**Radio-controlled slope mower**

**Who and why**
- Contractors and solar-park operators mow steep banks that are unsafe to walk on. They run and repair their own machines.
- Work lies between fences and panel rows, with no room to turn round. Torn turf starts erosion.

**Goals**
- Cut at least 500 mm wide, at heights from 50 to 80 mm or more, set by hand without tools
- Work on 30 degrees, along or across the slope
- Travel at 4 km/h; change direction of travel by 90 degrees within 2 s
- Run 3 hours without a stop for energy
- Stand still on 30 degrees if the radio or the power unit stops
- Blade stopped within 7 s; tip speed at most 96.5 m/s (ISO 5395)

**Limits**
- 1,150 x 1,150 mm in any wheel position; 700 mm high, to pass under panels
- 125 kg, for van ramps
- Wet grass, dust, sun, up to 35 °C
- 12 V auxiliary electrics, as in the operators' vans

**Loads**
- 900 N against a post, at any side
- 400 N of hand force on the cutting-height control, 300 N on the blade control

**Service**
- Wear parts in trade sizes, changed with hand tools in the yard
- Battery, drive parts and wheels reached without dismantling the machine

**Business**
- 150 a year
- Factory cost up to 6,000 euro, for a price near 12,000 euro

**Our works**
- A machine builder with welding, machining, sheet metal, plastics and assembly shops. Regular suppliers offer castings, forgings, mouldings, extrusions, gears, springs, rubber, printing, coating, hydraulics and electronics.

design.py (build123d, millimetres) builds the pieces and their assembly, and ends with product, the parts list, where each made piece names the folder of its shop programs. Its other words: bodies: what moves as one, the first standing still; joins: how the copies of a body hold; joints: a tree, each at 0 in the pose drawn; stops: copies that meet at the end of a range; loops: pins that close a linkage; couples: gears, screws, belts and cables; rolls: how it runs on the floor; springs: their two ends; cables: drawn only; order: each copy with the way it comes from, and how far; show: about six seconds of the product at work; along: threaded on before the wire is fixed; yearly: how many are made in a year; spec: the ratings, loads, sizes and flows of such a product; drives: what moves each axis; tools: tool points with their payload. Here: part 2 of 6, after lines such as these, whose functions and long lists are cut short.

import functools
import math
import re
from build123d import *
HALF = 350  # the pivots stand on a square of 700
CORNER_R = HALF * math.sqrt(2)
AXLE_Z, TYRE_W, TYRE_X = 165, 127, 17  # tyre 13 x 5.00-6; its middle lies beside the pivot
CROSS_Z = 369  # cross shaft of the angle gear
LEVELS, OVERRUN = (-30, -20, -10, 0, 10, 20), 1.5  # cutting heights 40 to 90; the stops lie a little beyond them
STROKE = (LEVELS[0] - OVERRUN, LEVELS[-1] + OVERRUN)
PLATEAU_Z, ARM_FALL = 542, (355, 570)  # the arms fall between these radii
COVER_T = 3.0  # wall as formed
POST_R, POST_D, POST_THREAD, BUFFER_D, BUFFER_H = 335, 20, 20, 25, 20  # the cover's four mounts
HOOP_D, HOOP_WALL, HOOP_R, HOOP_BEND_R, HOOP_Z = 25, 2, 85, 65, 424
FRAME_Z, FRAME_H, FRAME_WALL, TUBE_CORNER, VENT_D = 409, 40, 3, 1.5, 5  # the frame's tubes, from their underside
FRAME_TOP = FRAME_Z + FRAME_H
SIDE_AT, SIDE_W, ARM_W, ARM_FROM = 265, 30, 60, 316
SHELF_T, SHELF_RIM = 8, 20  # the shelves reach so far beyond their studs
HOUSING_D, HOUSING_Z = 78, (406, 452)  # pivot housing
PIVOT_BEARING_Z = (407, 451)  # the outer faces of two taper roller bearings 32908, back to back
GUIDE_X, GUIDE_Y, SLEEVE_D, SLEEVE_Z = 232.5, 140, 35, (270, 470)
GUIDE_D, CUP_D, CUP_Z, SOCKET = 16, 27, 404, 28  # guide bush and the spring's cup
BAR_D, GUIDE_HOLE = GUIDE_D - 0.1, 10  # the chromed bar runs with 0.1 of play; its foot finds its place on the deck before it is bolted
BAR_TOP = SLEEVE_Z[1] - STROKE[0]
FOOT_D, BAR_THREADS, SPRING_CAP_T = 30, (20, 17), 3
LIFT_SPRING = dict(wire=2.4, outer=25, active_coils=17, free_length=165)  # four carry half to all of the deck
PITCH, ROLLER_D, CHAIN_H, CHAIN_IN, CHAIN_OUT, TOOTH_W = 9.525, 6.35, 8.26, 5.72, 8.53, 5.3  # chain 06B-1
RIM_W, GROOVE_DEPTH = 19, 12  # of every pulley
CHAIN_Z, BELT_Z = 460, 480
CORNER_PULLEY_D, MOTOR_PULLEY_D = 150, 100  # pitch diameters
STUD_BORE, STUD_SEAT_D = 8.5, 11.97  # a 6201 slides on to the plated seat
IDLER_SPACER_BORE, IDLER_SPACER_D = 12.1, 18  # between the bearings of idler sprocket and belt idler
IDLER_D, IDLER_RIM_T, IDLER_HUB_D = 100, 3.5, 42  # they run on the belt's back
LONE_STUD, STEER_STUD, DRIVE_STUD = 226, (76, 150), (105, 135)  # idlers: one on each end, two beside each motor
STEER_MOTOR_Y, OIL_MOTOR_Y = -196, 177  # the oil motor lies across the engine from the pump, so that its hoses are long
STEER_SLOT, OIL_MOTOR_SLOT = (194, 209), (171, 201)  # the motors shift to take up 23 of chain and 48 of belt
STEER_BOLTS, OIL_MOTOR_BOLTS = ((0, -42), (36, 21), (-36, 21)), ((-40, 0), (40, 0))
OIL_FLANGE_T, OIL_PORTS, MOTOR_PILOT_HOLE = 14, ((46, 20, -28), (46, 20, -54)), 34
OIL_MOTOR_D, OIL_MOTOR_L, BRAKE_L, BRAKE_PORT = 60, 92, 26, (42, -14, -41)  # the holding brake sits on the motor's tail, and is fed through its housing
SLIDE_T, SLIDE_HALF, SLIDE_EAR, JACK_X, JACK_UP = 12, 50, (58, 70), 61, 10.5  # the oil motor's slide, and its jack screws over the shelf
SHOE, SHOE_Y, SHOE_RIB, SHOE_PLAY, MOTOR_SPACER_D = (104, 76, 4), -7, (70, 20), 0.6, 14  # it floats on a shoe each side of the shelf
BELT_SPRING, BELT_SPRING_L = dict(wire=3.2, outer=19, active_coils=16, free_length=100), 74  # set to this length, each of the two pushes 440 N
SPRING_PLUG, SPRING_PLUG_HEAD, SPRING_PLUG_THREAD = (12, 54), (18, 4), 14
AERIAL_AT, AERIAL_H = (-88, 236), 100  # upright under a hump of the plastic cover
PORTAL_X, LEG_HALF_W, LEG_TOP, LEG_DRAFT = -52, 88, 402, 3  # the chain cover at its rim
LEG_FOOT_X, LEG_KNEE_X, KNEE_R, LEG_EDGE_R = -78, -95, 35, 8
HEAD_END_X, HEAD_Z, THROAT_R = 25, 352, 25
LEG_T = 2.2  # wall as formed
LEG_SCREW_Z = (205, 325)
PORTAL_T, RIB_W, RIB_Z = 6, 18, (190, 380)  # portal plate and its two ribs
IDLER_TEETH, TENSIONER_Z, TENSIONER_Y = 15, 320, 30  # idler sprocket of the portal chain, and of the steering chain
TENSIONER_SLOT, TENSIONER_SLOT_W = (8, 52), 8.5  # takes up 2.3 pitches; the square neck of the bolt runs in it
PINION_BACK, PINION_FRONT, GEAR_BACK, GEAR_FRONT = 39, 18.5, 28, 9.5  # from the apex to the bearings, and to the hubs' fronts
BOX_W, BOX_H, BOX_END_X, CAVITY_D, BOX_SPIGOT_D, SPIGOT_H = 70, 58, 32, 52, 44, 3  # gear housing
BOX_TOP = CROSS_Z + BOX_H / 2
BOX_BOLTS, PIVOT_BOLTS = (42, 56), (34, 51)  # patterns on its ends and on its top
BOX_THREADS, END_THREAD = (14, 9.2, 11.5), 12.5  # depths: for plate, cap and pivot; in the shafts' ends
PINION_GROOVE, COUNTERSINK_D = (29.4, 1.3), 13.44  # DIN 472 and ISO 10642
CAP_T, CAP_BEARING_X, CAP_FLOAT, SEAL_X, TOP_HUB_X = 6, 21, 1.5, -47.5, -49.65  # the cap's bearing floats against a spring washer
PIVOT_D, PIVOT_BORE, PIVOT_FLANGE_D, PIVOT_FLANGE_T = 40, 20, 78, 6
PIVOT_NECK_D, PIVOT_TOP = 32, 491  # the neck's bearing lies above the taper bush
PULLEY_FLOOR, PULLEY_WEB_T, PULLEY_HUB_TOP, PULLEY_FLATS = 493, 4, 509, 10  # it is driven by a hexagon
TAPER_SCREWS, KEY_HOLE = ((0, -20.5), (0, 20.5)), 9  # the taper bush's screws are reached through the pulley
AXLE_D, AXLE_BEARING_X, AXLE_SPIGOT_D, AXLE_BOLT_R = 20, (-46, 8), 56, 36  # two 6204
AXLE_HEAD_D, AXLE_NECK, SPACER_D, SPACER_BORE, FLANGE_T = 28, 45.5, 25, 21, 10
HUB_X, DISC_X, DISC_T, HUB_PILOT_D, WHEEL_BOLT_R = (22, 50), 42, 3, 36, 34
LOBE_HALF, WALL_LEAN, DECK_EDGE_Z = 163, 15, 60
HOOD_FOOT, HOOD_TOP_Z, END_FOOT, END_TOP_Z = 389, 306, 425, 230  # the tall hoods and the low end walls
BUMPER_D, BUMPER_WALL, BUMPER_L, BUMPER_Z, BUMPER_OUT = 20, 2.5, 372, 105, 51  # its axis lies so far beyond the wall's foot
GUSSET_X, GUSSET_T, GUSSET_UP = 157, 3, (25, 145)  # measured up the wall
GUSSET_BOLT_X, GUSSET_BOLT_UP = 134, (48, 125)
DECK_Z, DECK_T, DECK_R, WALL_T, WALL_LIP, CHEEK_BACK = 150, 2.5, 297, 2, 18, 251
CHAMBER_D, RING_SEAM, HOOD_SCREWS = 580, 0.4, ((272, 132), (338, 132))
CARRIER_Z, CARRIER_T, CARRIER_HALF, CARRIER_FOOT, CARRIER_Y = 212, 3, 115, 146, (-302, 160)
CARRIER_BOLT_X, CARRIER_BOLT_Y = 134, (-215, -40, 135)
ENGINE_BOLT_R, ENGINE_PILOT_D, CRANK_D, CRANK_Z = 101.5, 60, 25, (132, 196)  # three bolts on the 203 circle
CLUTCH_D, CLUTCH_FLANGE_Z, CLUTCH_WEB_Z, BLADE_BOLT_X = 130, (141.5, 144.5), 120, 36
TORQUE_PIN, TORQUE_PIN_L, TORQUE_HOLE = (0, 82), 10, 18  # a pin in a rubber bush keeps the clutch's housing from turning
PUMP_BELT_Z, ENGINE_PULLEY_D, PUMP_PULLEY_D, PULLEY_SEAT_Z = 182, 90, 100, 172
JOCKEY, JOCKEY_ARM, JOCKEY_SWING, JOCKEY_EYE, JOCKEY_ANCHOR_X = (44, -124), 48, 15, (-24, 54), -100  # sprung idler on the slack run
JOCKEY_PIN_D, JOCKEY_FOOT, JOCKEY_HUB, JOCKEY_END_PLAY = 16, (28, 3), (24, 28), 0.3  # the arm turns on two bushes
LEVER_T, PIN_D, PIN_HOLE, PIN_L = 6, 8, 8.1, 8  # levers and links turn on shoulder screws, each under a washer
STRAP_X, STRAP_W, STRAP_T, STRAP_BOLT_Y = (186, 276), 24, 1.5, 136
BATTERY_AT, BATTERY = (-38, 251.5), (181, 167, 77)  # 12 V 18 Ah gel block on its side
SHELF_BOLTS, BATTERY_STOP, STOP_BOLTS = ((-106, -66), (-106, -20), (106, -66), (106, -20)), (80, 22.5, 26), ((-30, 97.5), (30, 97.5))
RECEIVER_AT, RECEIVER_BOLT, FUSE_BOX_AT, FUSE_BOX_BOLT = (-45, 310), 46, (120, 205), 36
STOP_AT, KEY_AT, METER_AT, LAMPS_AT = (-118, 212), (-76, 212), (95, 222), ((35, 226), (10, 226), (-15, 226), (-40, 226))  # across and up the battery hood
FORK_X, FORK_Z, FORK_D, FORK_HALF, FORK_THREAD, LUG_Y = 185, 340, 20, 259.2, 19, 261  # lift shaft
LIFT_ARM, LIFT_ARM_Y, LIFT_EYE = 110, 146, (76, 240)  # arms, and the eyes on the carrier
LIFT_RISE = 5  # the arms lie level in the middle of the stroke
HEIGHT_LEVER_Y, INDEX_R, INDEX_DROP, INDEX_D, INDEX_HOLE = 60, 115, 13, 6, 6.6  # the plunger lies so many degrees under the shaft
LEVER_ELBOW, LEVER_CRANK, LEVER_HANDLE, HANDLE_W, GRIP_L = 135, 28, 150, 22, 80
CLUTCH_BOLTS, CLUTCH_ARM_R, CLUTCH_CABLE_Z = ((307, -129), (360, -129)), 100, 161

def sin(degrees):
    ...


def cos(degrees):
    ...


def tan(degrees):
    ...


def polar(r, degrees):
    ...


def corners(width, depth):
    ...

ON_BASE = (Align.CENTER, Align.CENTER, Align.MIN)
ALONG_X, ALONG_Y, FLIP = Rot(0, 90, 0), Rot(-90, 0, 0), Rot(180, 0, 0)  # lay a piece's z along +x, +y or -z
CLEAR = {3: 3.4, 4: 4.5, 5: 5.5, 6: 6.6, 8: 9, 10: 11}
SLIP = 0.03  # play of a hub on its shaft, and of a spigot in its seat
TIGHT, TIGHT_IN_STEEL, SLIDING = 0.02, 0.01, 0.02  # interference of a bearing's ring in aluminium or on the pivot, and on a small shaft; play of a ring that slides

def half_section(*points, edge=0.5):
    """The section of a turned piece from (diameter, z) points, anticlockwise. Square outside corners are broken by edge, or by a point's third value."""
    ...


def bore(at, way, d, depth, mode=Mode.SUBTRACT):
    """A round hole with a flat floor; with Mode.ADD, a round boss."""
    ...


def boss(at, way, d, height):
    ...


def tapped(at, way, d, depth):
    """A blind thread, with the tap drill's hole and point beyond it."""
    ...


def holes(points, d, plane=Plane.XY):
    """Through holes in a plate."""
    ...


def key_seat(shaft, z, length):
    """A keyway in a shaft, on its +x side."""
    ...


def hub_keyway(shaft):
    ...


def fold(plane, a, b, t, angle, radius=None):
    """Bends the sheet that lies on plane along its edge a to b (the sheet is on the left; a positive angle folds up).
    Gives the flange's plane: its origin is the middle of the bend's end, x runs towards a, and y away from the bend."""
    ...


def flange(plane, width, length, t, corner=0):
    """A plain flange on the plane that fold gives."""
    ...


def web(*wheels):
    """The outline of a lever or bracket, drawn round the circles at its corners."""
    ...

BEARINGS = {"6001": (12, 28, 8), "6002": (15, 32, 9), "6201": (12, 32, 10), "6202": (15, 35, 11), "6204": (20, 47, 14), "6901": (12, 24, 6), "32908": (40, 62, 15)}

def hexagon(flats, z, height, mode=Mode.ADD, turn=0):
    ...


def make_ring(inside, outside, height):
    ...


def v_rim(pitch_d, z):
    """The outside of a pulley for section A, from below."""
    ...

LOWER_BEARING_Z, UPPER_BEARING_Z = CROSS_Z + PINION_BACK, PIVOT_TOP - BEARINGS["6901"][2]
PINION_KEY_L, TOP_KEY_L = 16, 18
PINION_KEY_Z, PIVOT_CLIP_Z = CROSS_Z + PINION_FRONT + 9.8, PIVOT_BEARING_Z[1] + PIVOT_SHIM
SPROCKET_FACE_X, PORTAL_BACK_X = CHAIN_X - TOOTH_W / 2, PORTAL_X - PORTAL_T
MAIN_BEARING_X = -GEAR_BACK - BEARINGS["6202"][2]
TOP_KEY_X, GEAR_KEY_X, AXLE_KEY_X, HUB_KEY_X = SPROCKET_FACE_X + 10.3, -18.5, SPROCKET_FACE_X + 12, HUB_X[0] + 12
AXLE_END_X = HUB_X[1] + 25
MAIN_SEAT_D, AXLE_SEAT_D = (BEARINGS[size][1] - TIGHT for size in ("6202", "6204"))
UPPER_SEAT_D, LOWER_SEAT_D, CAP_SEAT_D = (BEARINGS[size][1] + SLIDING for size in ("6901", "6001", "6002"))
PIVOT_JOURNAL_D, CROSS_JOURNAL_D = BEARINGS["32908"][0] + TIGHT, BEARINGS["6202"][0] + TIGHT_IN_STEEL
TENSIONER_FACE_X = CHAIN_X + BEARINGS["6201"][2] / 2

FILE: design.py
@functools.cache
def make_pivot(stock=0):
    """Hollow; the upright shaft runs inside it. The lower cone is pressed on, the upper one slides; both seats are ground. z as in the machine."""
    flange_top, foot, seat_top = BOX_TOP + PIVOT_FLANGE_T, BOX_TOP - SPIGOT_H, LOWER_BEARING_Z + BEARINGS["6001"][2]
    (groove, wide), cone_top, stem, floor = PINION_GROOVE, PIVOT_BEARING_Z[0] + BEARINGS["32908"][2], PIVOT_D - SLIDING + stock, UPPER_BEARING_Z - 0.5
    with BuildPart() as pivot:
        revolve(half_section((LOWER_SEAT_D, foot, 2), (PIVOT_D - SLIP, foot), (PIVOT_D - SLIP, BOX_TOP), (PIVOT_FLANGE_D, BOX_TOP), (PIVOT_FLANGE_D, flange_top), (45, flange_top), (45, PIVOT_BEARING_Z[0]),
                             (PIVOT_JOURNAL_D + stock, PIVOT_BEARING_Z[0]), (PIVOT_JOURNAL_D + stock, cone_top), (stem, cone_top + 1), (stem, PIVOT_CLIP_Z, 0), (37.5, PIVOT_CLIP_Z), (37.5, PIVOT_CLIP_Z + 1.85),  # groove DIN 471
                             (stem, PIVOT_CLIP_Z + 1.85, 0), (stem, CHAIN_Z - TOOTH_W / 2), (PIVOT_NECK_D, CHAIN_Z - TOOTH_W / 2), (PIVOT_NECK_D, PIVOT_TOP),
                             (UPPER_SEAT_D, PIVOT_TOP), (UPPER_SEAT_D, floor), (PIVOT_BORE, floor, 0), (PIVOT_BORE, seat_top + 2), (24, seat_top), (LOWER_SEAT_D, seat_top), (LOWER_SEAT_D, LOWER_BEARING_Z, 0),
                             (groove, LOWER_BEARING_Z), (groove, LOWER_BEARING_Z - wide), (LOWER_SEAT_D, LOWER_BEARING_Z - wide, 0)), Axis.Z)
        with Locations(*[(*p, flange_top) for p in corners(*PIVOT_BOLTS)]):
            CounterSinkHole(CLEAR[6] / 2, COUNTERSINK_D / 2, PIVOT_FLANGE_T, 90)
    return pivot.part


@functools.cache
def make_upright_shaft():
    foot, collar, flats, top = CROSS_Z + PINION_FRONT + 0.5, LOWER_BEARING_Z + BEARINGS["6001"][2], PULLEY_FLOOR - 0.5, PULLEY_HUB_TOP - 0.5
    with BuildPart() as shaft:
        revolve(half_section((0, foot), (12, foot), (12, collar), (15, collar), (15, UPPER_BEARING_Z), (12, UPPER_BEARING_Z), (12, top, 1), (0, top), edge=0.4), Axis.Z)
        with BuildSketch(Plane.XY.offset(flats)):
            Circle(10)
            RegularPolygon(PULLEY_FLATS / 2, 6, major_radius=False, rotation=30, mode=Mode.SUBTRACT)
        extrude(amount=top - flats, mode=Mode.SUBTRACT)
        key_seat(12, PINION_KEY_Z, PINION_KEY_L)
        tapped((0, 0, foot), (0, 0, 1), 5, END_THREAD)
        tapped((0, 0, top), (0, 0, -1), 5, END_THREAD)
    return shaft.part


@functools.cache
def make_corner_pulley():
    """A bell that reaches down over the steering sprocket's hub."""
    low, high, back, inside = BELT_Z - RIM_W / 2, BELT_Z + RIM_W / 2, PULLEY_FLOOR + PULLEY_WEB_T, CORNER_PULLEY_D - 26
    with BuildPart() as pulley:
        revolve(half_section((PULLEY_FLATS, PULLEY_FLOOR, 0), (inside, PULLEY_FLOOR), (inside, low), *v_rim(CORNER_PULLEY_D, BELT_Z), (inside + 8, high), (inside + 8, back),
                             (26, back), (26, PULLEY_HUB_TOP), (PULLEY_FLATS, PULLEY_HUB_TOP, 0)), Axis.Z)
        hexagon(PULLEY_FLATS + SLIP, low, PULLEY_HUB_TOP - low, Mode.SUBTRACT, 30)
        holes(TAPER_SCREWS, KEY_HOLE, Plane.XY.offset(back))
    return pulley.part


@functools.cache
def make_gear_housing():
    """About the apex of the bevel pair. It is packed with grease; cap and pivot are bedded on it in flange sealant."""
    with BuildPart() as housing:
        with BuildSketch(Plane.YZ.offset(PORTAL_X)):
            Rectangle(BOX_W, BOX_H)
        extrude(amount=BOX_END_X - PORTAL_X)
        boss((PORTAL_X, 0, 0), (-1, 0, 0), BOX_SPIGOT_D - SLIP, SPIGOT_H)
        room = half_section((0, PORTAL_X - SPIGOT_H), (31, PORTAL_X - SPIGOT_H), (31, SEAL_X), (26, SEAL_X), (26, MAIN_BEARING_X), (MAIN_SEAT_D, MAIN_BEARING_X),
                            (MAIN_SEAT_D, -GEAR_BACK - 0.5), (MAIN_SEAT_D + 1, -GEAR_BACK), (CAVITY_D, -GEAR_BACK), (CAVITY_D, BOX_END_X - 0.5), (CAVITY_D + 1, BOX_END_X), (0, BOX_END_X), edge=0)
        revolve(ALONG_X * room, Axis.X, mode=Mode.SUBTRACT)
        revolve(half_section((0, 10), (PIVOT_D, 10), (PIVOT_D, BOX_H / 2 - 0.5), (PIVOT_D + 1, BOX_H / 2), (0, BOX_H / 2), edge=0), Axis.Z, mode=Mode.SUBTRACT)
        for z, y in corners(*BOX_BOLTS):
            tapped((PORTAL_X, y, z), (1, 0, 0), 6, BOX_THREADS[0])
            tapped((BOX_END_X, y, z), (-1, 0, 0), 5, BOX_THREADS[1])
        for x, y in corners(*PIVOT_BOLTS):
            tapped((x, y, BOX_H / 2), (0, 0, -1), 6, BOX_THREADS[2])
    return housing.part


@functools.cache
def make_gear_cap():
    """z runs along the cross shaft."""
    seat = CAP_BEARING_X + BEARINGS["6002"][2] + CAP_FLOAT
    with BuildPart() as cap:
        with BuildSketch(Plane.XY.offset(BOX_END_X)):
            RectangleRounded(BOX_H, BOX_W, 4)
        extrude(amount=CAP_T)
        revolve(half_section((0, CAP_BEARING_X), (CAVITY_D - SLIP, CAP_BEARING_X), (CAVITY_D - SLIP, BOX_END_X, 0), (0, BOX_END_X)), Axis.Z)
        revolve(half_section((0, CAP_BEARING_X), (CAP_SEAT_D + 1, CAP_BEARING_X), (CAP_SEAT_D, CAP_BEARING_X + 0.5), (CAP_SEAT_D, seat), (26, seat), (26, seat + 2), (0, seat + 2), edge=0),
                Axis.Z, mode=Mode.SUBTRACT)
        holes(corners(*BOX_BOLTS), CLEAR[5], Plane.XY.offset(BOX_END_X))
    return cap.part


@functools.cache
def make_cross_shaft():
    start, end = SPROCKET_FACE_X + 0.5, CAP_BEARING_X + BEARINGS["6002"][2] + 1
    with BuildPart() as shaft:
        revolve(half_section((0, start), (12, start), (12, TOP_HUB_X), (14, TOP_HUB_X, 0), (CROSS_JOURNAL_D, TOP_HUB_X + 1.5), (CROSS_JOURNAL_D, -GEAR_FRONT), (20, -GEAR_FRONT),
                             (20, CAP_BEARING_X), (CROSS_JOURNAL_D, CAP_BEARING_X), (CROSS_JOURNAL_D, end), (0, end), edge=0.4), Axis.Z)
        key_seat(12, TOP_KEY_X, TOP_KEY_L)
        key_seat(15, GEAR_KEY_X, 16)
        tapped((0, 0, start), (0, 0, 1), 5, END_THREAD)
    return shaft.part


PORTAL_HALF = LEG_HALF_W - LEG_T / cos(LEG_DRAFT)  # the ribs touch the chain cover's walls
LEG_SCREW_X = PORTAL_BACK_X - RIB_W / 2 * cos(LEG_DRAFT) - PORTAL_T * sin(LEG_DRAFT)
PORTAL_FACE = Plane((PORTAL_X, 0, 0), x_dir=(0, -1, 0), z_dir=(-1, 0, 0))
PORTAL_SCREWS = [(y, CROSS_Z + z) for z, y in corners(*BOX_BOLTS)] + [(AXLE_BOLT_R * cos(a), AXLE_Z + AXLE_BOLT_R * sin(a)) for a in range(45, 360, 90)]


def on_cover_wall(side, z, out):
    """On one of the chain cover's two walls, out from its inner face; x points up."""
    y = PORTAL_HALF - (PORTAL_X - LEG_SCREW_X) * tan(LEG_DRAFT)
    return Location(Plane((LEG_SCREW_X, side * y, z), x_dir=(0, 0, 1), z_dir=(-sin(LEG_DRAFT), side * cos(LEG_DRAFT), 0)).offset(out))


def cover_screw_places(out):
    return [on_cover_wall(side, z, out) for side in (-1, 1) for z in LEG_SCREW_Z]


@functools.cache
def make_portal_plate():
    """Carries the axle under the gear housing; its screws are sunk, because the chain runs over them."""
    half = PORTAL_HALF - 1.5
    with BuildPart() as plate:
        with BuildSketch(PORTAL_FACE) as outline:
            with Locations((0, AXLE_Z)):
                Circle(half)
                Rectangle(2 * half, BOX_TOP - AXLE_Z, align=(Align.CENTER, Align.MIN))
            fillet(outline.vertices().group_by(Axis.Y)[-1], 10)
        extrude(amount=PORTAL_T)
        holes([(0, CROSS_Z)], BOX_SPIGOT_D + 0.3, PORTAL_FACE)
        holes([(0, AXLE_Z)], AXLE_SPIGOT_D + 0.3, PORTAL_FACE)
        with BuildSketch(PORTAL_FACE):
            with Locations((-sum(TENSIONER_SLOT) / 2, TENSIONER_Z)):
                SlotCenterToCenter(TENSIONER_SLOT[1] - TENSIONER_SLOT[0], TENSIONER_SLOT_W)
        extrude(amount=PORTAL_T, mode=Mode.SUBTRACT)
        with Locations(*[Location(PORTAL_FACE) * Pos(*at, PORTAL_T) for at in PORTAL_SCREWS]):
            CounterSinkHole(CLEAR[6] / 2, COUNTERSINK_D / 2, PORTAL_T, 90)
    return plate.part


@functools.cache
def make_portal_rib():
    """Stiffens the portal plate's edge against a slope's side force, and takes the chain cover's screws."""
    low, high = RIB_Z
    with BuildPart() as rib:
        with BuildSketch():
            with Locations(((low + high) / 2, 0)):
                Rectangle(high - low, RIB_W)
        extrude(amount=PORTAL_T)
        holes([(z, 0) for z in LEG_SCREW_Z], 5)  # M5
    return rib.part


@functools.cache
def make_axle_housing():
    first, second, width = *AXLE_BEARING_X, BEARINGS["6204"][2]
    with BuildPart() as housing:
        revolve(half_section((AXLE_SEAT_D, PORTAL_X - SPIGOT_H), (AXLE_SPIGOT_D - SLIP, PORTAL_X - SPIGOT_H), (AXLE_SPIGOT_D - SLIP, PORTAL_X), (88, PORTAL_X), (88, PORTAL_X + FLANGE_T), (58, PORTAL_X + FLANGE_T),
                             (58, second + width), (AXLE_SEAT_D, second + width), (AXLE_SEAT_D, second), (41, second), (41, first + width), (AXLE_SEAT_D, first + width)), Axis.Z)
        holes([polar(AXLE_BOLT_R, a) for a in range(45, 360, 90)], 6, Plane.XY.offset(PORTAL_X))  # M6
    return housing.part


@functools.cache
def make_axle():
    """Its head and nut clamp sprocket, bearings, spacer and hub."""
    with BuildPart() as axle:
        revolve(half_section((0, SPROCKET_FACE_X - 4), (AXLE_HEAD_D, SPROCKET_FACE_X - 4), (AXLE_HEAD_D, SPROCKET_FACE_X), (AXLE_D, SPROCKET_FACE_X), (AXLE_D, AXLE_NECK),
                             (13, AXLE_NECK), (13, AXLE_NECK + 4), (16, AXLE_NECK + 4, 0), (16, AXLE_END_X, 1.4), (0, AXLE_END_X)), Axis.Z)  # M16
        key_seat(AXLE_D, AXLE_KEY_X, 20)
        key_seat(AXLE_D, HUB_KEY_X, 20)
    return axle.part


@functools.cache
def make_axle_spacer():
    start, end = AXLE_BEARING_X[0] + BEARINGS["6204"][2], AXLE_BEARING_X[1]
    with BuildPart() as spacer:
        revolve(half_section((SPACER_BORE, start, 0), (SPACER_D, start), (SPACER_D, end), (SPACER_BORE, end, 0), edge=0.3), Axis.Z)
    return spacer.part


@functools.cache
def make_wheel_hub():
    start, end = HUB_X
    with BuildPart() as hub:
        revolve(half_section((AXLE_D + SLIP, start), (28, start), (28, start + 2), (HUB_PILOT_D, start + 2), (HUB_PILOT_D, DISC_X - FLANGE_T), (88, DISC_X - FLANGE_T), (88, DISC_X), (HUB_PILOT_D, DISC_X),
                             (HUB_PILOT_D, end), (AXLE_D + SLIP, end)), Axis.Z)
        hub_keyway(AXLE_D)
        holes([polar(WHEEL_BOLT_R, a) for a in range(45, 360, 90)], 10, Plane.XY.offset(DISC_X))  # M10
    return hub.part


@functools.cache
def make_tensioner_stud():
    """Carries the idler sprocket; one nut clamps both to the portal plate, anywhere along its slot. z runs along the axle."""
    end = TENSIONER_FACE_X - BEARINGS["6201"][2] + 0.4
    with BuildPart() as stud:
        revolve(half_section((STUD_BORE, end, 0), (STUD_SEAT_D, end), (STUD_SEAT_D, TENSIONER_FACE_X), (17, TENSIONER_FACE_X), (17, TENSIONER_FACE_X + 1), (28, TENSIONER_FACE_X + 1),
                             (28, PORTAL_BACK_X), (STUD_BORE, PORTAL_BACK_X, 0), edge=0.3), Axis.Z)
    return stud.part


@functools.cache
def chain_cover_body(wall=0.0, rim=HEAD_END_X + 5):
    """The chain cover as a solid before trimming, or with a wall the room inside it."""
    half, rise = LEG_HALF_W + (rim - PORTAL_X) * tan(LEG_DRAFT) - wall / cos(LEG_DRAFT), tan(LEG_DRAFT)
    lean = (LEG_FOOT_X - LEG_KNEE_X) / (LEG_TOP - AXLE_Z + LEG_HALF_W)
    knee_z = LEG_TOP - wall + (LEG_KNEE_X + wall - PORTAL_X) * rise
    with BuildPart() as body:
        with BuildSketch(Plane.YZ.offset(rim)):
            with Locations((0, AXLE_Z)):
                Circle(half)
                Rectangle(2 * half, 300, align=(Align.CENTER, Align.MIN))
        extrude(amount=LEG_KNEE_X - 5 - rim, taper=LEG_DRAFT)
        with BuildSketch(Plane.XZ) as side:
            Polygon((LEG_KNEE_X + wall + LEG_TOP * lean, 0), (rim + 5, 0), (rim + 5, LEG_TOP - wall + (rim + 5 - PORTAL_X) * rise), (LEG_KNEE_X + wall + (LEG_TOP - knee_z) * lean, knee_z), align=None)
            fillet(side.vertices().sort_by(Axis.X)[0], KNEE_R - wall)
        extrude(amount=2 * LEG_HALF_W, both=True, mode=Mode.INTERSECT)
        skin = [f for f in body.faces() if abs(f.normal_at().Y) < 1e-3 and f.center().X < rim - 1 and f.center().Z > AXLE_Z]
        fillet([e for f in skin for e in f.edges() if e.center().X < rim - 1 and sum(e in g.edges() for g in skin) == 1], LEG_EDGE_R - wall)
    return body.part


@functools.cache
def make_chain_cover():
    """An L-shaped shell: down beside the tyre, and over it round the pivot."""
    with BuildPart() as cover:
        add(chain_cover_body())
        add(chain_cover_body(LEG_T, HEAD_END_X + 10), mode=Mode.SUBTRACT)
        with BuildSketch(Plane.XZ) as trim:
            Polygon((PORTAL_X, 0), (100, 0), (100, 500), (HEAD_END_X, 500), (HEAD_END_X, HEAD_Z), (PORTAL_X, HEAD_Z), align=None)
            fillet(trim.vertices().group_by(Axis.X)[0].sort_by(Axis.Y)[-1], THROAT_R)
        extrude(amount=2 * LEG_HALF_W, both=True, mode=Mode.SUBTRACT)
        with BuildSketch(Plane.XY.offset(BOX_TOP - 10)):
            with Locations((50, 0)):
                SlotCenterToCenter(100, PIVOT_FLANGE_D + 6)
        extrude(amount=30, mode=Mode.SUBTRACT)
        for place in cover_screw_places(-1):
            bore(place.position, Plane(place).z_dir, CLEAR[5], LEG_T + 2)
    return cover.part


# ================================================================ frame
SHELF_Z, SIDE_IN = FRAME_TOP - SHELF_T, SIDE_AT - SIDE_W / 2
SIDE_HALF = SIDE_AT - ARM_W / math.sqrt(2)  # to the middle of each mitre
POST_TOP = PLATEAU_Z - COVER_T - BUFFER_H
IDLER_BEARING_Z = BELT_Z - BEARINGS["6201"][2] / 2
CHAIN_IDLER_Z = CHAIN_Z - BEARINGS["6201"][2] / 2
SLIDE_Z, OIL_MOTOR_Z, JACK_Z = FRAME_TOP + SHOE[2], SHELF_Z - SHOE[2] - SHOE_PLAY, FRAME_TOP + JACK_UP
SLIDE_RANGE = [end - OIL_MOTOR_Y for end in OIL_MOTOR_SLOT]
HOOP_TAIL = 38  # the straight that meets the side tube
HOOP_LEG = (HALF - SIDE_AT - SIDE_W / 2 + HOOP_R * sin(45) - HOOP_BEND_R * sin(45) - HOOP_TAIL) * math.sqrt(2)


def box_tube(width, start, end):
    """The frame's rectangular tube, along x."""
    with BuildSketch(Plane.YZ.offset(start)) as section:
        RectangleRounded(width, FRAME_H, TUBE_CORNER)
        Rectangle(width - 2 * FRAME_WALL, FRAME_H - 2 * FRAME_WALL, mode=Mode.SUBTRACT)
    extrude(section.sketch, end - start, dir=(1, 0, 0))


@functools.cache
def make_side_tube():
    """+y is its outer side."""
    with BuildPart() as tube:
        box_tube(SIDE_W, -SIDE_HALF - SIDE_W, SIDE_HALF + SIDE_W)
        for side in (-1, 1):
            split(bisect_by=Plane((side * SIDE_HALF, 0, 0), z_dir=(-side, 1, 0)))
        bore((0, 0, -FRAME_H / 2), (0, 0, 1), VENT_D, FRAME_WALL + 1)
    return tube.part


@functools.cache
def make_corner_arm():
    """Coped to the pivot housing, which stands at its origin."""
    with BuildPart() as arm:
        box_tube(ARM_W, ARM_FROM - CORNER_R, -HOUSING_D / 2 + 12)
        Cylinder(HOUSING_D / 2, 2 * FRAME_H, mode=Mode.SUBTRACT)
    return arm.part


@functools.cache
def make_pivot_housing(stock=0):
    """It is welded to its corner arm, and the pair is bored before it goes into the frame's jig; until then the seats are smaller by stock."""
    (low, high), (first, second), width = HOUSING_Z, PIVOT_BEARING_Z, BEARINGS["32908"][2]
    seat, lead = BEARINGS["32908"][1] - TIGHT - stock, 0.5 + stock / 2
    with BuildPart() as housing:
        revolve(half_section((seat, low, lead), (HOUSING_D, low), (HOUSING_D, high), (seat, high, lead), (seat, second - width), (56, second - width), (56, first + width), (seat, first + width)), Axis.Z)
    return housing.part


@functools.cache
def make_hoop():
    """Round the pivot at its origin; +x points out of the corner."""
    tail = Vector(-HOOP_LEG - HOOP_BEND_R * sin(45), HOOP_R - HOOP_BEND_R * (1 - cos(45)))
    with BuildPart() as hoop:
        with BuildLine() as path:
            ThreePointArc((0, -HOOP_R), (HOOP_R, 0), (0, HOOP_R))
            for side in (-1, 1):
                leg = Line((0, side * HOOP_R), (-HOOP_LEG, side * HOOP_R))
                bend = JernArc(leg @ 1, (-1, 0), HOOP_BEND_R, side * 45)
                Line(bend @ 1, bend @ 1 + (bend % 1) * HOOP_TAIL)
        with BuildSketch(Plane(tail + Vector(*polar(HOOP_TAIL, 225)), z_dir=(1, 1, 0))):
            Circle(HOOP_D / 2)
            Circle(HOOP_D / 2 - HOOP_WALL, mode=Mode.SUBTRACT)
        sweep(path=path.wire())
        bore((-HOOP_LEG / 2, HOOP_R, -HOOP_D / 2), (0, 0, 1), VENT_D, HOOP_D / 2)
    return hoop.part


def motor_shelf(stud, slot, guides, threads=()):
    """Butts on the inside of a side tube, at +y; the motor shifts between the two ends of slot. guides: place, length and width of what shifts with it."""
    (inner, outer), half, edge = slot, stud[0] + SHELF_RIM, stud[1] - SHELF_RIM
    with BuildPart() as shelf:
        with BuildSketch() as outline:
            Polygon((-125, SIDE_IN), (-half, edge), (half, edge), (125, SIDE_IN), align=None)
            fillet(outline.vertices().group_by(Axis.Y)[0], 12)
            for (x, y), length, width in [((0, 0), MOTOR_PILOT_HOLE, MOTOR_PILOT_HOLE), *guides]:
                with Locations((x, y + (inner + outer) / 2)):
                    SlotOverall(outer - inner + length, width, rotation=90, mode=Mode.SUBTRACT)
        extrude(amount=SHELF_T)
        holes([stud, (-stud[0], stud[1])], CLEAR[8])
        for at, d in threads:
            holes([at], d)
    return shelf.part


def make_steering_shelf():
    return motor_shelf(STEER_STUD, STEER_SLOT, [(at, CLEAR[8], CLEAR[8]) for at in STEER_BOLTS])


def make_drive_shelf():
    """The shoes' ribs run in its two long slots, whose ends stop them. Also the aerial's ground plane."""
    length, width = SHOE_RIB
    return motor_shelf(DRIVE_STUD, OIL_MOTOR_SLOT, [((x, SHOE_Y), length, width + SHOE_PLAY) for x, _ in OIL_MOTOR_BOLTS], [(AERIAL_AT, 12)])  # M12 x 1


@functools.cache
def make_motor_shoe():
    """Its ribs reach half through the drive shelf, and take the oil motor's torque."""
    length, width, t = SHOE
    with BuildPart() as shoe:
        with BuildSketch():
            with Locations((0, SHOE_Y)):
                RectangleRounded(length, width, 4)
        extrude(amount=t)
        with BuildSketch():
            with Locations(*[(x, SHOE_Y) for x, _ in OIL_MOTOR_BOLTS]):
                SlotOverall(*SHOE_RIB, rotation=90)
        extrude(amount=-SHELF_T / 2)
        holes([(0, 0)], MOTOR_PILOT_HOLE)
        holes(OIL_MOTOR_BOLTS, MOTOR_SPACER_D)
    return shoe.part


@functools.cache
def make_motor_spacer():
    """The bolts clamp slide and motor against these, and not against the shelf."""
    d = MOTOR_SPACER_D - 0.1
    with BuildPart() as spacer:
        revolve(half_section((STUD_BORE, OIL_MOTOR_Z, 0), (d, OIL_MOTOR_Z), (d, SLIDE_Z), (STUD_BORE, SLIDE_Z, 0), edge=0.3), Axis.Z)
    return spacer.part


def make_motor_slide():
    """Lies on the upper shoe, and is the nut of the oil motor's two bolts; the jack screws pass freely through its ears, on which the springs push."""
    start, end = SLIDE_EAR
    with BuildPart() as slide:
        with BuildSketch() as outline:
            half = [(SLIDE_HALF, SHOE_Y - SHOE[1] / 2), (SLIDE_HALF, start), (JACK_X + 10, start), (JACK_X + 10, end)]
            Polygon(*half, *((-x, y) for x, y in half[::-1]), align=None)
            fillet(outline.vertices(), 1)
        extrude(amount=SLIDE_T)
        holes([(0, 0)], MOTOR_PILOT_HOLE)
        holes(OIL_MOTOR_BOLTS, 8)  # M8
        for side in (-1, 1):
            bore((side * JACK_X, start, JACK_Z - SLIDE_Z), (0, 1, 0), CLEAR[6], end - start)
    return slide.part


@functools.cache
def make_jack_lug():
    """Stands on the side tube, about its jack screw."""
    with BuildPart() as lug:
        with BuildSketch() as outline:
            Polygon((-16, -JACK_UP), (16, -JACK_UP), (10, 11), (-10, 11), align=None)
            fillet(outline.vertices().group_by(Axis.Y)[-1], 4)
        extrude(amount=SHELF_T)
        holes([(0, 0)], CLEAR[6])
    return lug.part


@functools.cache
def make_belt_spring():
    with BuildPart() as spring:
        Cylinder(BELT_SPRING["outer"] / 2, BELT_SPRING_L, align=ON_BASE)
        Hole(BELT_SPRING["outer"] / 2 - BELT_SPRING["wire"])
    return spring.part


@functools.cache
def make_spring_plug():
    """The jack screw's nut, and the belt spring's seat and guide; the spring's grip on its head keeps it from turning."""
    (d, length), (head, t) = SPRING_PLUG, SPRING_PLUG_HEAD
    with BuildPart() as plug:
        revolve(half_section((CLEAR[6], -t, 0), (head, -t), (head, 0), (d, 0), (d, length, 1), (6, length, 0), (6, length - SPRING_PLUG_THREAD, 0), (CLEAR[6], length - SPRING_PLUG_THREAD, 0)), Axis.Z)  # M6
    return plug.part


@functools.cache
def make_idler_shelf():
    with BuildPart() as shelf:
        with BuildSketch() as outline:
            Polygon((-55, SIDE_IN), (-22, LONE_STUD - SHELF_RIM), (22, LONE_STUD - SHELF_RIM), (55, SIDE_IN), align=None)
            fillet(outline.vertices().group_by(Axis.Y)[0], 12)
        extrude(amount=SHELF_T)
        holes([(0, LONE_STUD)], CLEAR[8])
    return shelf.part


@functools.cache
def make_guide_sleeve():
    low, high = SLEEVE_Z
    with BuildPart() as sleeve:
        revolve(half_section((GUIDE_D + 2, low), (SLEEVE_D, low), (SLEEVE_D, high), (CUP_D, high), (CUP_D, CUP_Z), (GUIDE_D + 2, CUP_Z)), Axis.Z)
    return sleeve.part


@functools.cache
def make_cover_post():
    with BuildPart() as post:
        revolve(half_section((0, FRAME_TOP), (POST_D, FRAME_TOP), (POST_D, POST_TOP), (0, POST_TOP)), Axis.Z)
        tapped((0, 0, POST_TOP), (0, 0, -1), 6, POST_THREAD)
    return post.part


@functools.cache
def make_shaft_lug():
    """About the lift shaft."""
    with BuildPart() as lug:
        with BuildSketch():
            add(web((0, 0, 18), (12, FRAME_Z - FORK_Z, 14), (-30, FRAME_Z - FORK_Z, 14)))
            with Locations((0, FRAME_Z - FORK_Z)):
                Rectangle(200, 40, align=(Align.CENTER, Align.MIN), mode=Mode.SUBTRACT)
        extrude(amount=SHELF_T)
        holes([(0, 0)], 14)
    return lug.part


def arm_angle(level):
    """Of the lift arms over the level, with the deck so far from where it is drawn."""
    reach, rise = FORK_X - LIFT_EYE[0], FORK_Z - LIFT_EYE[1] - level
    apart = math.hypot(reach, rise)
    return math.degrees(math.acos((LIFT_ARM ** 2 + apart ** 2 - LIFT_LINK ** 2) / (2 * LIFT_ARM * apart)) - math.atan2(rise, reach))


LIFT_LINK = FORK_Z - LIFT_EYE[1] + LIFT_RISE
ARM_TILT = arm_angle(0)
LIFT_PIN = (FORK_X - LIFT_ARM * cos(ARM_TILT), FORK_Z + LIFT_ARM * sin(ARM_TILT))
INDEX_HOLES = [polar(INDEX_R, -INDEX_DROP - arm_angle(level) + ARM_TILT) for level in LEVELS]


def make_height_plate():
    """About the lift shaft; one hole for each cutting height."""
    first, last, top = -INDEX_DROP - arm_angle(LEVELS[0]) + ARM_TILT, -INDEX_DROP - arm_angle(LEVELS[-1]) + ARM_TILT, FRAME_Z - FORK_Z
    with BuildPart() as plate:
        with BuildSketch():
            add(web((*polar(INDEX_R, last - 2), 14), (*polar(INDEX_R - 2, first), 12), (SIDE_AT - FORK_X + 5, top, 10), (SIDE_AT - FORK_X - 5, top, 10)))
            with Locations((0, top)):
                Rectangle(400, 40, align=(Align.CENTER, Align.MIN), mode=Mode.SUBTRACT)
        extrude(amount=SHELF_T)
        holes(INDEX_HOLES, INDEX_HOLE)
    return plate.part


@functools.cache
def make_idler_stud():
    """Carries an idler sprocket below and a belt idler above."""
    top = IDLER_BEARING_Z + BEARINGS["6201"][2] - 0.4
    with BuildPart() as stud:
        revolve(half_section((STUD_BORE, FRAME_TOP, 0), (28, FRAME_TOP), (28, FRAME_TOP + 1.5), (17, FRAME_TOP + 1.5), (17, CHAIN_IDLER_Z),
                             (STUD_SEAT_D, CHAIN_IDLER_Z), (STUD_SEAT_D, top), (STUD_BORE, top, 0), edge=0.3), Axis.Z)
    return stud.part


@functools.cache
def make_idler_spacer():
    """Stands on the idler sprocket's inner ring, and carries that of the belt idler."""
    low, high = CHAIN_IDLER_Z + BEARINGS["6201"][2], IDLER_BEARING_Z
    with BuildPart() as spacer:
        revolve(half_section((IDLER_SPACER_BORE, low, 0), (IDLER_SPACER_D, low), (IDLER_SPACER_D, high), (IDLER_SPACER_BORE, high, 0), edge=0.3), Axis.Z)
    return spacer.part


@functools.cache
def make_belt_idler():
    """About the belt's plane; its bearing goes in from below. Hollowed from below between hub and rim."""
    half, rim, seat = RIM_W / 2, IDLER_D + 8, BEARINGS["6201"][1] - TIGHT
    with BuildPart() as idler:
        revolve(half_section((seat, -half), (rim, -half), (rim, 2 - half), (IDLER_D, 2 - half), (IDLER_D, half - 2), (rim, half - 2), (rim, half), (27, half), (27, 5), (seat, 5)), Axis.Z)
        add(Pos(0, 0, -half) * make_ring(IDLER_HUB_D, IDLER_D - 2 * IDLER_RIM_T, RIM_W - IDLER_RIM_T), mode=Mode.SUBTRACT)
    return idler.part


OIL_SHAFT_TOP, MOTOR_HUB_Z = SHELF_Z + 40, SHELF_Z + 12
MOTOR_WASHER_Z = OIL_SHAFT_TOP + 0.5


def make_motor_pulley():
    with BuildPart() as pulley:
        revolve(half_section((16 + SLIP, MOTOR_HUB_Z), (30, MOTOR_HUB_Z), (30, BELT_Z - RIM_W / 2), *v_rim(MOTOR_PULLEY_D, BELT_Z),
                             (MOTOR_PULLEY_D - 24, BELT_Z + RIM_W / 2), (MOTOR_PULLEY_D - 24, MOTOR_WASHER_Z), (16 + SLIP, MOTOR_WASHER_Z, 0)), Axis.Z)
        hub_keyway(16)
    return pulley.part


def make_oil_motor():
    """Orbital motor with a two-bolt flange, hanging from z = 0. Two hose nipples work it. Springs press the discs of the holding brake on its tail together,
    until the charge pressure at the third nipple lifts them; the screw in the brake's side lifts them by hand, to push the mower."""
    d, end = OIL_MOTOR_D, -OIL_MOTOR_L
    with BuildPart() as motor:
        with BuildSketch():
            add(web((40, 0, 12), (0, 0, 31), (-40, 0, 12), (0, 0, 31)))
        extrude(amount=-OIL_FLANGE_T)
        revolve(half_section((0, end), (d, end), (d, end + 10), (d - 3, end + 10), (d - 3, end + 22), (d, end + 22), (d, -OIL_FLANGE_T), (31.5, -OIL_FLANGE_T, 0), (31.5, 5), (0, 5), edge=1.5), Axis.Z)
        revolve(half_section((0, end - BRAKE_L), (d, end - BRAKE_L), (d, end), (0, end), edge=1.5), Axis.Z)
        with BuildSketch(Plane((0, 0, end - BRAKE_L / 2), z_dir=(0, 1, 0))):
            RegularPolygon(6.5, 6, major_radius=False)
        extrude(amount=d / 2 + 7)
        for (x, y, z), nipple in zip((*OIL_PORTS, BRAKE_PORT), (14, 14, 8)):
            boss((0, y, z), (1, 0, 0), nipple + 5, x - 10)
            boss((0, y, z), (1, 0, 0), nipple, x)
        holes(OIL_MOTOR_BOLTS, CLEAR[8])
        bore((0, 0, 5), (0, 0, -1), 20.1, 45)
    return motor.part


def make_oil_motor_shaft():
    hub, top = MOTOR_HUB_Z - OIL_MOTOR_Z, OIL_SHAFT_TOP - OIL_MOTOR_Z
    with BuildPart() as shaft:
        revolve(half_section((0, -39.9), (20, -39.9), (20, hub), (16, hub), (16, top), (0, top)), Axis.Z)
        key_seat(16, top - 14, 20)
        bore((0, 0, top), (0, 0, -1), 6, 18)
    return shaft.part


STEER_HUB_Z = CHAIN_Z + TOOTH_W / 2 - 20
MOTOR_SOCKET, MOTOR_PLUG_L = (170, -72, -28), 40


def make_steering_motor():
    """Worm gearmotor, hanging from z = 0; the motor lies towards +x, and carries the socket for its lead."""
    with BuildPart() as motor:
        with BuildSketch():
            Circle(39)
            add(web(*[(x, y, 10) for x, y in STEER_BOLTS]))
        extrude(amount=-24)
        revolve(half_section((0, -66), (78, -66), (78, -24), (0, -24), edge=6), Axis.Z)
        add(Pos(0, -30, -44) * Rot(0, -90, 0) * Solid.revolve(half_section((0, -185), (64, -185, 5), (64, -58), (40, -50), (36, 40, 4), (0, 40), edge=0), 360, Axis.Z))
        boss(MOTOR_SOCKET, (0, 1, 0), 22, 42)
        bore(MOTOR_SOCKET, (0, 1, 0), 16, 10)
        for x, y in STEER_BOLTS:
            bore((x, y, 0), (0, 0, -1), 8, 14)
        bore((0, 0, 0), (0, 0, -1), 18.1, 40)
    return motor.part

def make_motor_plug():
    """Its screwed ring seats on z = 0."""
    with BuildPart() as plug:
        revolve(half_section((0, -9), (16, -9, 0.5), (16, 0), (22, 0), (22, 14), (19, 14), (19, 30), (13, MOTOR_PLUG_L), (0, MOTOR_PLUG_L), edge=0), Axis.Z)
    return plug.part


def make_aerial():
    """A helix in a rubber sleeve; its stub passes through the shelf, and takes the coaxial lead."""
    with BuildPart() as aerial:
        revolve(half_section((0, -20), (9, -20), (9, -12), (12, -12, 0.5), (12, 0), (18, 0), (18, 14), (13, 20), (11, AERIAL_H - 3), (7, AERIAL_H), (0, AERIAL_H), edge=0), Axis.Z)
        hexagon(19, 0, 5)
    return aerial.part


def make_steering_motor_shaft():
    hub, top = STEER_HUB_Z - SHELF_Z, CHAIN_Z + TOOTH_W / 2 - 0.5 - SHELF_Z
    with BuildPart() as shaft:
        revolve(half_section((0, -39.9), (18, -39.9), (18, hub), (14, hub), (14, top), (0, top)), Axis.Z)
        key_seat(14, hub + 10, 16)
        bore((0, 0, top), (0, 0, -1), 6, 14)
    return shaft.part


@functools.cache
def make_buffer():
    """Rubber buffer 25 x 20, with a stud below and a tapped hole above."""
    with BuildPart() as buffer:
        revolve(half_section((0, -18), (6, -18, 0.5), (6, 0), (BUFFER_D, 0), (BUFFER_D, BUFFER_H), (6, BUFFER_H), (6, BUFFER_H - 8), (0, BUFFER_H - 8), edge=0), Axis.Z)
    return buffer.part


# ================================================================ height lever
def make_lift_shaft():
    with BuildPart() as shaft:
        revolve(half_section((0, -FORK_HALF), (FORK_D, -FORK_HALF), (FORK_D, FORK_HALF), (0, FORK_HALF)), Axis.Z)
        for side in (-1, 1):
            tapped((0, 0, side * FORK_HALF), (0, 0, -side), 10, FORK_THREAD)
    return shaft.part


@functools.cache
def make_lift_arm():
    with BuildPart() as arm:
        extrude(web((0, 0, 20), (LIFT_ARM, 0, 11)), LEVER_T, dir=(0, 0, 1))
        holes([(0, 0)], FORK_D + 0.2)
        holes([(LIFT_ARM, 0)], 6)  # M6
    return arm.part


def link(length):
    with BuildPart() as bar:
        extrude(web((0, 0, 10), (length, 0, 10)), LEVER_T, dir=(0, 0, 1))
        holes([(0, 0), (length, 0)], PIN_HOLE)
    return bar.part


@functools.cache
def make_lift_link():
    return link(LIFT_LINK)


def make_height_lever():
    """Cranked up beyond the cover's skirt."""
    with BuildPart() as lever:
        with BuildSketch():
            add(web((0, 0, 20), (INDEX_R, 0, 13), (LEVER_ELBOW, 0, HANDLE_W / 2), (INDEX_R, 0, 13)))
            with Locations(Pos(LEVER_ELBOW, 0) * Rot(0, 0, LEVER_CRANK) * Pos(LEVER_HANDLE / 2, 0)):
                SlotCenterToCenter(LEVER_HANDLE, HANDLE_W)
        extrude(amount=LEVER_T)
        holes([(0, 0)], FORK_D + 0.2)
        holes([(INDEX_R, 0)], 12)  # M12 x 1.5
    return lever.part


@functools.cache
def make_grip():
    """Dipped vinyl, stretched over a flat bar whose round end lies about its origin."""
    with BuildPart() as grip:
        for grow, mode in ((2.5, Mode.ADD), (-0.25, Mode.SUBTRACT)):
            with BuildSketch(Plane.XY.offset(-grow)):
                Circle(HANDLE_W / 2 + grow)
                Rectangle(GRIP_L, HANDLE_W + 2 * grow, align=(Align.MAX, Align.CENTER))
            extrude(amount=LEVER_T + 2 * grow, mode=mode)
            if grow > 0:
                fillet([e for e in grip.edges() if e.center().X > 1 - GRIP_L and e.bounding_box().size.Z < 0.1], 2)
    return grip.part


@functools.cache
def make_plunger_body():
    """Index plunger M12 x 1.5; the thread ends at z = -20."""
    with BuildPart() as body:
        hexagon(14, 0, 7)
        boss((0, 0, 0), (0, 0, -1), 12, 20)
        Hole(INDEX_D / 2)
    return body.part


@functools.cache
def make_plunger_pin():
    d = INDEX_D - 0.04
    with BuildPart() as pin:
        revolve(half_section((0, -26), (d, -26, 0.8), (d, 7), (14, 7), (14, 19), (25, 23), (25, 31, 3), (0, 31), edge=0), Axis.Z)
    return pin.part


# ================================================================ deck
LOBES = ((0, HOOD_FOOT), (90, END_FOOT), (180, HOOD_FOOT), (270, END_FOOT))  # turn from -y, and the foot of its wall
GUIDES = corners(2 * GUIDE_X, 2 * GUIDE_Y)
DECK_UNDER, CARRIER_UNDER = DECK_Z - DECK_T, CARRIER_Z - CARRIER_T
CARRIER_BOLTS = [(x, y) for x in (-CARRIER_BOLT_X, CARRIER_BOLT_X) for y in CARRIER_BOLT_Y]
ENGINE_BOLTS = [polar(ENGINE_BOLT_R, a) for a in (90, 210, 330)]
STRAP_BOLTS = [(x, y) for x in STRAP_X for y in (-STRAP_BOLT_Y, STRAP_BOLT_Y)]
FOOT_TOP = SLEEVE_Z[0] - 1 - STROKE[1]  # meets the lower bush at the top of the stroke
BAR_FOOT = FOOT_TOP - SOCKET
JOCKEY_PIVOT = (JOCKEY[0], JOCKEY[1] - JOCKEY_ARM)
JOCKEY_Z = CARRIER_Z + JOCKEY_FOOT[1] + 1  # its arm's underside, on the lower bush's flange
JOCKEY_PIN_TOP = JOCKEY_Z + JOCKEY_HUB[1] + 1 + JOCKEY_END_PLAY
JOCKEY_SEAT = PUMP_BELT_Z + BEARINGS["6201"][2] / 2
SPRING_LINE_Y = JOCKEY_PIVOT[1] + JOCKEY_EYE[1]


def shifted(origin, points):
    return [(origin[0] + x, origin[1] + y) for x, y in points]


def wall_face(foot):
    """The outside of a sloping wall at -y: x across, y up the slope."""
    return Plane((0, -foot, DECK_EDGE_Z), x_dir=(1, 0, 0), z_dir=(0, -cos(WALL_LEAN), sin(WALL_LEAN)))


def make_deck_plate():
    """The clutch with its arm, and the pump belt, come out downward through its opening."""
    with BuildPart() as plate:
        with BuildSketch():
            Circle(DECK_R)
            for turn, foot in LOBES:
                reach = foot - (DECK_Z - DECK_EDGE_Z) * tan(WALL_LEAN) - WALL_T / cos(WALL_LEAN)
                with Locations(Rot(0, 0, turn)):
                    RectangleRounded(2 * (LOBE_HALF - WALL_T), reach, 4, align=(Align.CENTER, Align.MAX))
            add(web((0, 0, CLUTCH_D / 2), (0, -CLUTCH_ARM_R, 13)), mode=Mode.SUBTRACT)
        extrude(amount=DECK_T)
        holes(GUIDES, GUIDE_HOLE)
        holes(CARRIER_BOLTS, CLEAR[8])
        holes([TORQUE_PIN, *STRAP_BOLTS, *CLUTCH_BOLTS, *shifted(BATTERY_AT, SHELF_BOLTS + STOP_BOLTS)], CLEAR[6])
        holes(shifted(FUSE_BOX_AT, [(0, -FUSE_BOX_BOLT), (0, FUSE_BOX_BOLT)]), CLEAR[5])
    return plate.part


def make_deck_ring():
    """The cutting chamber's wall."""
    with BuildPart() as ring:
        Cylinder(CHAMBER_D / 2 + WALL_T, DECK_UNDER - DECK_EDGE_Z, align=ON_BASE)
        Hole(CHAMBER_D / 2)
        Box(CHAMBER_D, RING_SEAM, 400, align=(Align.MIN, Align.CENTER, Align.CENTER), mode=Mode.SUBTRACT)
    return ring.part


def lobe(foot, top, cheek_holes=(), cut_outs=()):
    """A sloping wall with two cheeks and a lip, folded from one sheet; it stands at -y."""
    face, bend = wall_face(foot).offset(-WALL_T), 2 * WALL_T
    half, slope = LOBE_HALF - bend, (top - DECK_EDGE_Z) / cos(WALL_LEAN) - bend * tan(45 - WALL_LEAN / 2)
    with BuildPart() as wall:
        flange(face, 2 * half, slope, WALL_T)
        flange(fold(face, (half - 3, slope), (3 - half, slope), WALL_T, WALL_LEAN - 90), 2 * half - 6, WALL_LIP - bend, WALL_T, 3)
        for side in (-1, 1):
            low, high = (side * half, 0), (side * half, slope)
            cheek = fold(face, *(low, high)[::side], WALL_T, -90)
            a, b = (cheek.from_local_coords((side * end * slope / 2, 0)) for end in (1, -1))
            extrude(Face(Wire.make_polygon([a, (a.X, -CHEEK_BACK, a.Z), (a.X, -CHEEK_BACK, top - 25), (a.X, -CHEEK_BACK - 20, top - 1), (a.X, b.Y + 12, top - 1), b])), WALL_T, dir=cheek.z_dir)
        holes([(x, y) for x in (-GUSSET_BOLT_X, GUSSET_BOLT_X) for y in GUSSET_BOLT_UP], CLEAR[6], face)
        for at, d in cut_outs:
            holes([at], d, face)
        for side in (-1, 1) if cheek_holes else ():
            holes([(-y, z) for y, z in cheek_holes], CLEAR[6], Plane.YZ.offset(side * LOBE_HALF))
    return wall.part


def make_pump_hood():
    """Comes off to free the pump's belt, bypass screw and servo."""
    return lobe(HOOD_FOOT, HOOD_TOP_Z, HOOD_SCREWS)


def make_battery_hood():
    """Also the control panel; it comes off to free the battery."""
    return lobe(HOOD_FOOT, HOOD_TOP_Z, HOOD_SCREWS, [(STOP_AT, 22.3), (KEY_AT, 22.3), (METER_AT, 36.3), *((at, 12.3) for at in LAMPS_AT)])


@functools.cache
def make_hood_lug():
    """Hangs under the deck plate; x runs along the machine's y, and y is its z."""
    (first, z), (last, _) = HOOD_SCREWS
    with BuildPart() as lug:
        with BuildSketch() as outline:
            Polygon((first - 11, z - 11), (last + 11, z - 11), (last + 11, DECK_UNDER), (first - 11, DECK_UNDER), align=None)
            fillet(outline.vertices().group_by(Axis.Y)[0], 6)
        extrude(amount=LEVER_T)
        holes(HOOD_SCREWS, 6)  # M6
    return lug.part


@functools.cache
def make_end_wall():
    return lobe(END_FOOT, END_TOP_Z)


BUMPER_AT = wall_face(0).to_local_coords(Vector(0, -BUMPER_OUT, BUMPER_Z))  # up the wall, and out from it


def gusset(side):
    """In the wall's own plane: a foot on the wall, and a web that holds the bumper."""
    (low, high), edge = GUSSET_UP, side * (GUSSET_X - 2 * GUSSET_T)
    with BuildPart() as part:
        with BuildSketch() as foot:
            Polygon((edge, low), (edge, high), (side * (GUSSET_BOLT_X - 12), high), (side * (GUSSET_BOLT_X - 12), low), align=None)
            fillet(foot.vertices().group_by(Axis.X)[0 if side > 0 else -1], 6)
        extrude(amount=GUSSET_T, dir=(0, 0, 1))
        upright = fold(Plane.XY, *((edge, low), (edge, high))[::side], GUSSET_T, 90)
        eye = upright.to_local_coords(Vector(side * GUSSET_X, BUMPER_AT.Y, BUMPER_AT.Z))
        with BuildSketch(upright):
            Rectangle(high - low, 12, align=(Align.CENTER, Align.MIN))
            add(web((eye.X, eye.Y, BUMPER_D / 2 + 5), ((low - high) / 2 + 4, 12, 4), ((high - low) / 2 - 4, 12, 4)))
        extrude(amount=GUSSET_T, dir=upright.z_dir)
        holes([(eye.X, eye.Y)], BUMPER_D + 0.3, upright)
        holes([(side * GUSSET_BOLT_X, y) for y in GUSSET_BOLT_UP], CLEAR[6])
    return part.part


@functools.cache
def make_left_gusset():
    return gusset(-1)


@functools.cache
def make_right_gusset():
    return gusset(1)


@functools.cache
def make_bumper():
    with BuildPart() as tube:
        Cylinder(BUMPER_D / 2, BUMPER_L)
        Hole(BUMPER_D / 2 - BUMPER_WALL)
    return tube.part


@functools.cache
def make_tube_plug():
    ribs = BUMPER_D - 2 * BUMPER_WALL + 0.6
    with BuildPart() as plug:
        revolve(half_section((11, -11), (ribs, -11, 1), (ribs, 0), (BUMPER_D, 0), (BUMPER_D, 4, 2), (0, 4), (0, 0), (11, 0), edge=0), Axis.Z)
    return plug.part


@functools.cache
def make_guide_bar():
    with BuildPart() as bar:
        revolve(half_section((0, BAR_FOOT), (BAR_D, BAR_FOOT), (BAR_D, BAR_TOP), (0, BAR_TOP), edge=1), Axis.Z)
        tapped((0, 0, BAR_FOOT), (0, 0, 1), 8, BAR_THREADS[0])
        tapped((0, 0, BAR_TOP), (0, 0, -1), 8, BAR_THREADS[1])
    return bar.part


@functools.cache
def make_guide_foot():
    with BuildPart() as foot:
        revolve(half_section((CLEAR[8], DECK_Z, 0), (FOOT_D, DECK_Z), (FOOT_D, FOOT_TOP), (BAR_D + SLIP, FOOT_TOP), (BAR_D + SLIP, BAR_FOOT), (CLEAR[8], BAR_FOOT, 0)), Axis.Z)
    return foot.part


@functools.cache
def make_spring_cap():
    """Takes the lift spring, and lands on the sleeve at the bottom of the stroke."""
    with BuildPart() as cap:
        Cylinder(SLEEVE_D / 2, SPRING_CAP_T, align=ON_BASE)
        Hole(CLEAR[8] / 2)
    return cap.part


@functools.cache
def make_lift_spring():
    with BuildPart() as spring:
        Cylinder(LIFT_SPRING["outer"] / 2, BAR_TOP - CUP_Z - 1, align=ON_BASE)
        Hole(LIFT_SPRING["outer"] / 2 - LIFT_SPRING["wire"])
    return spring.part
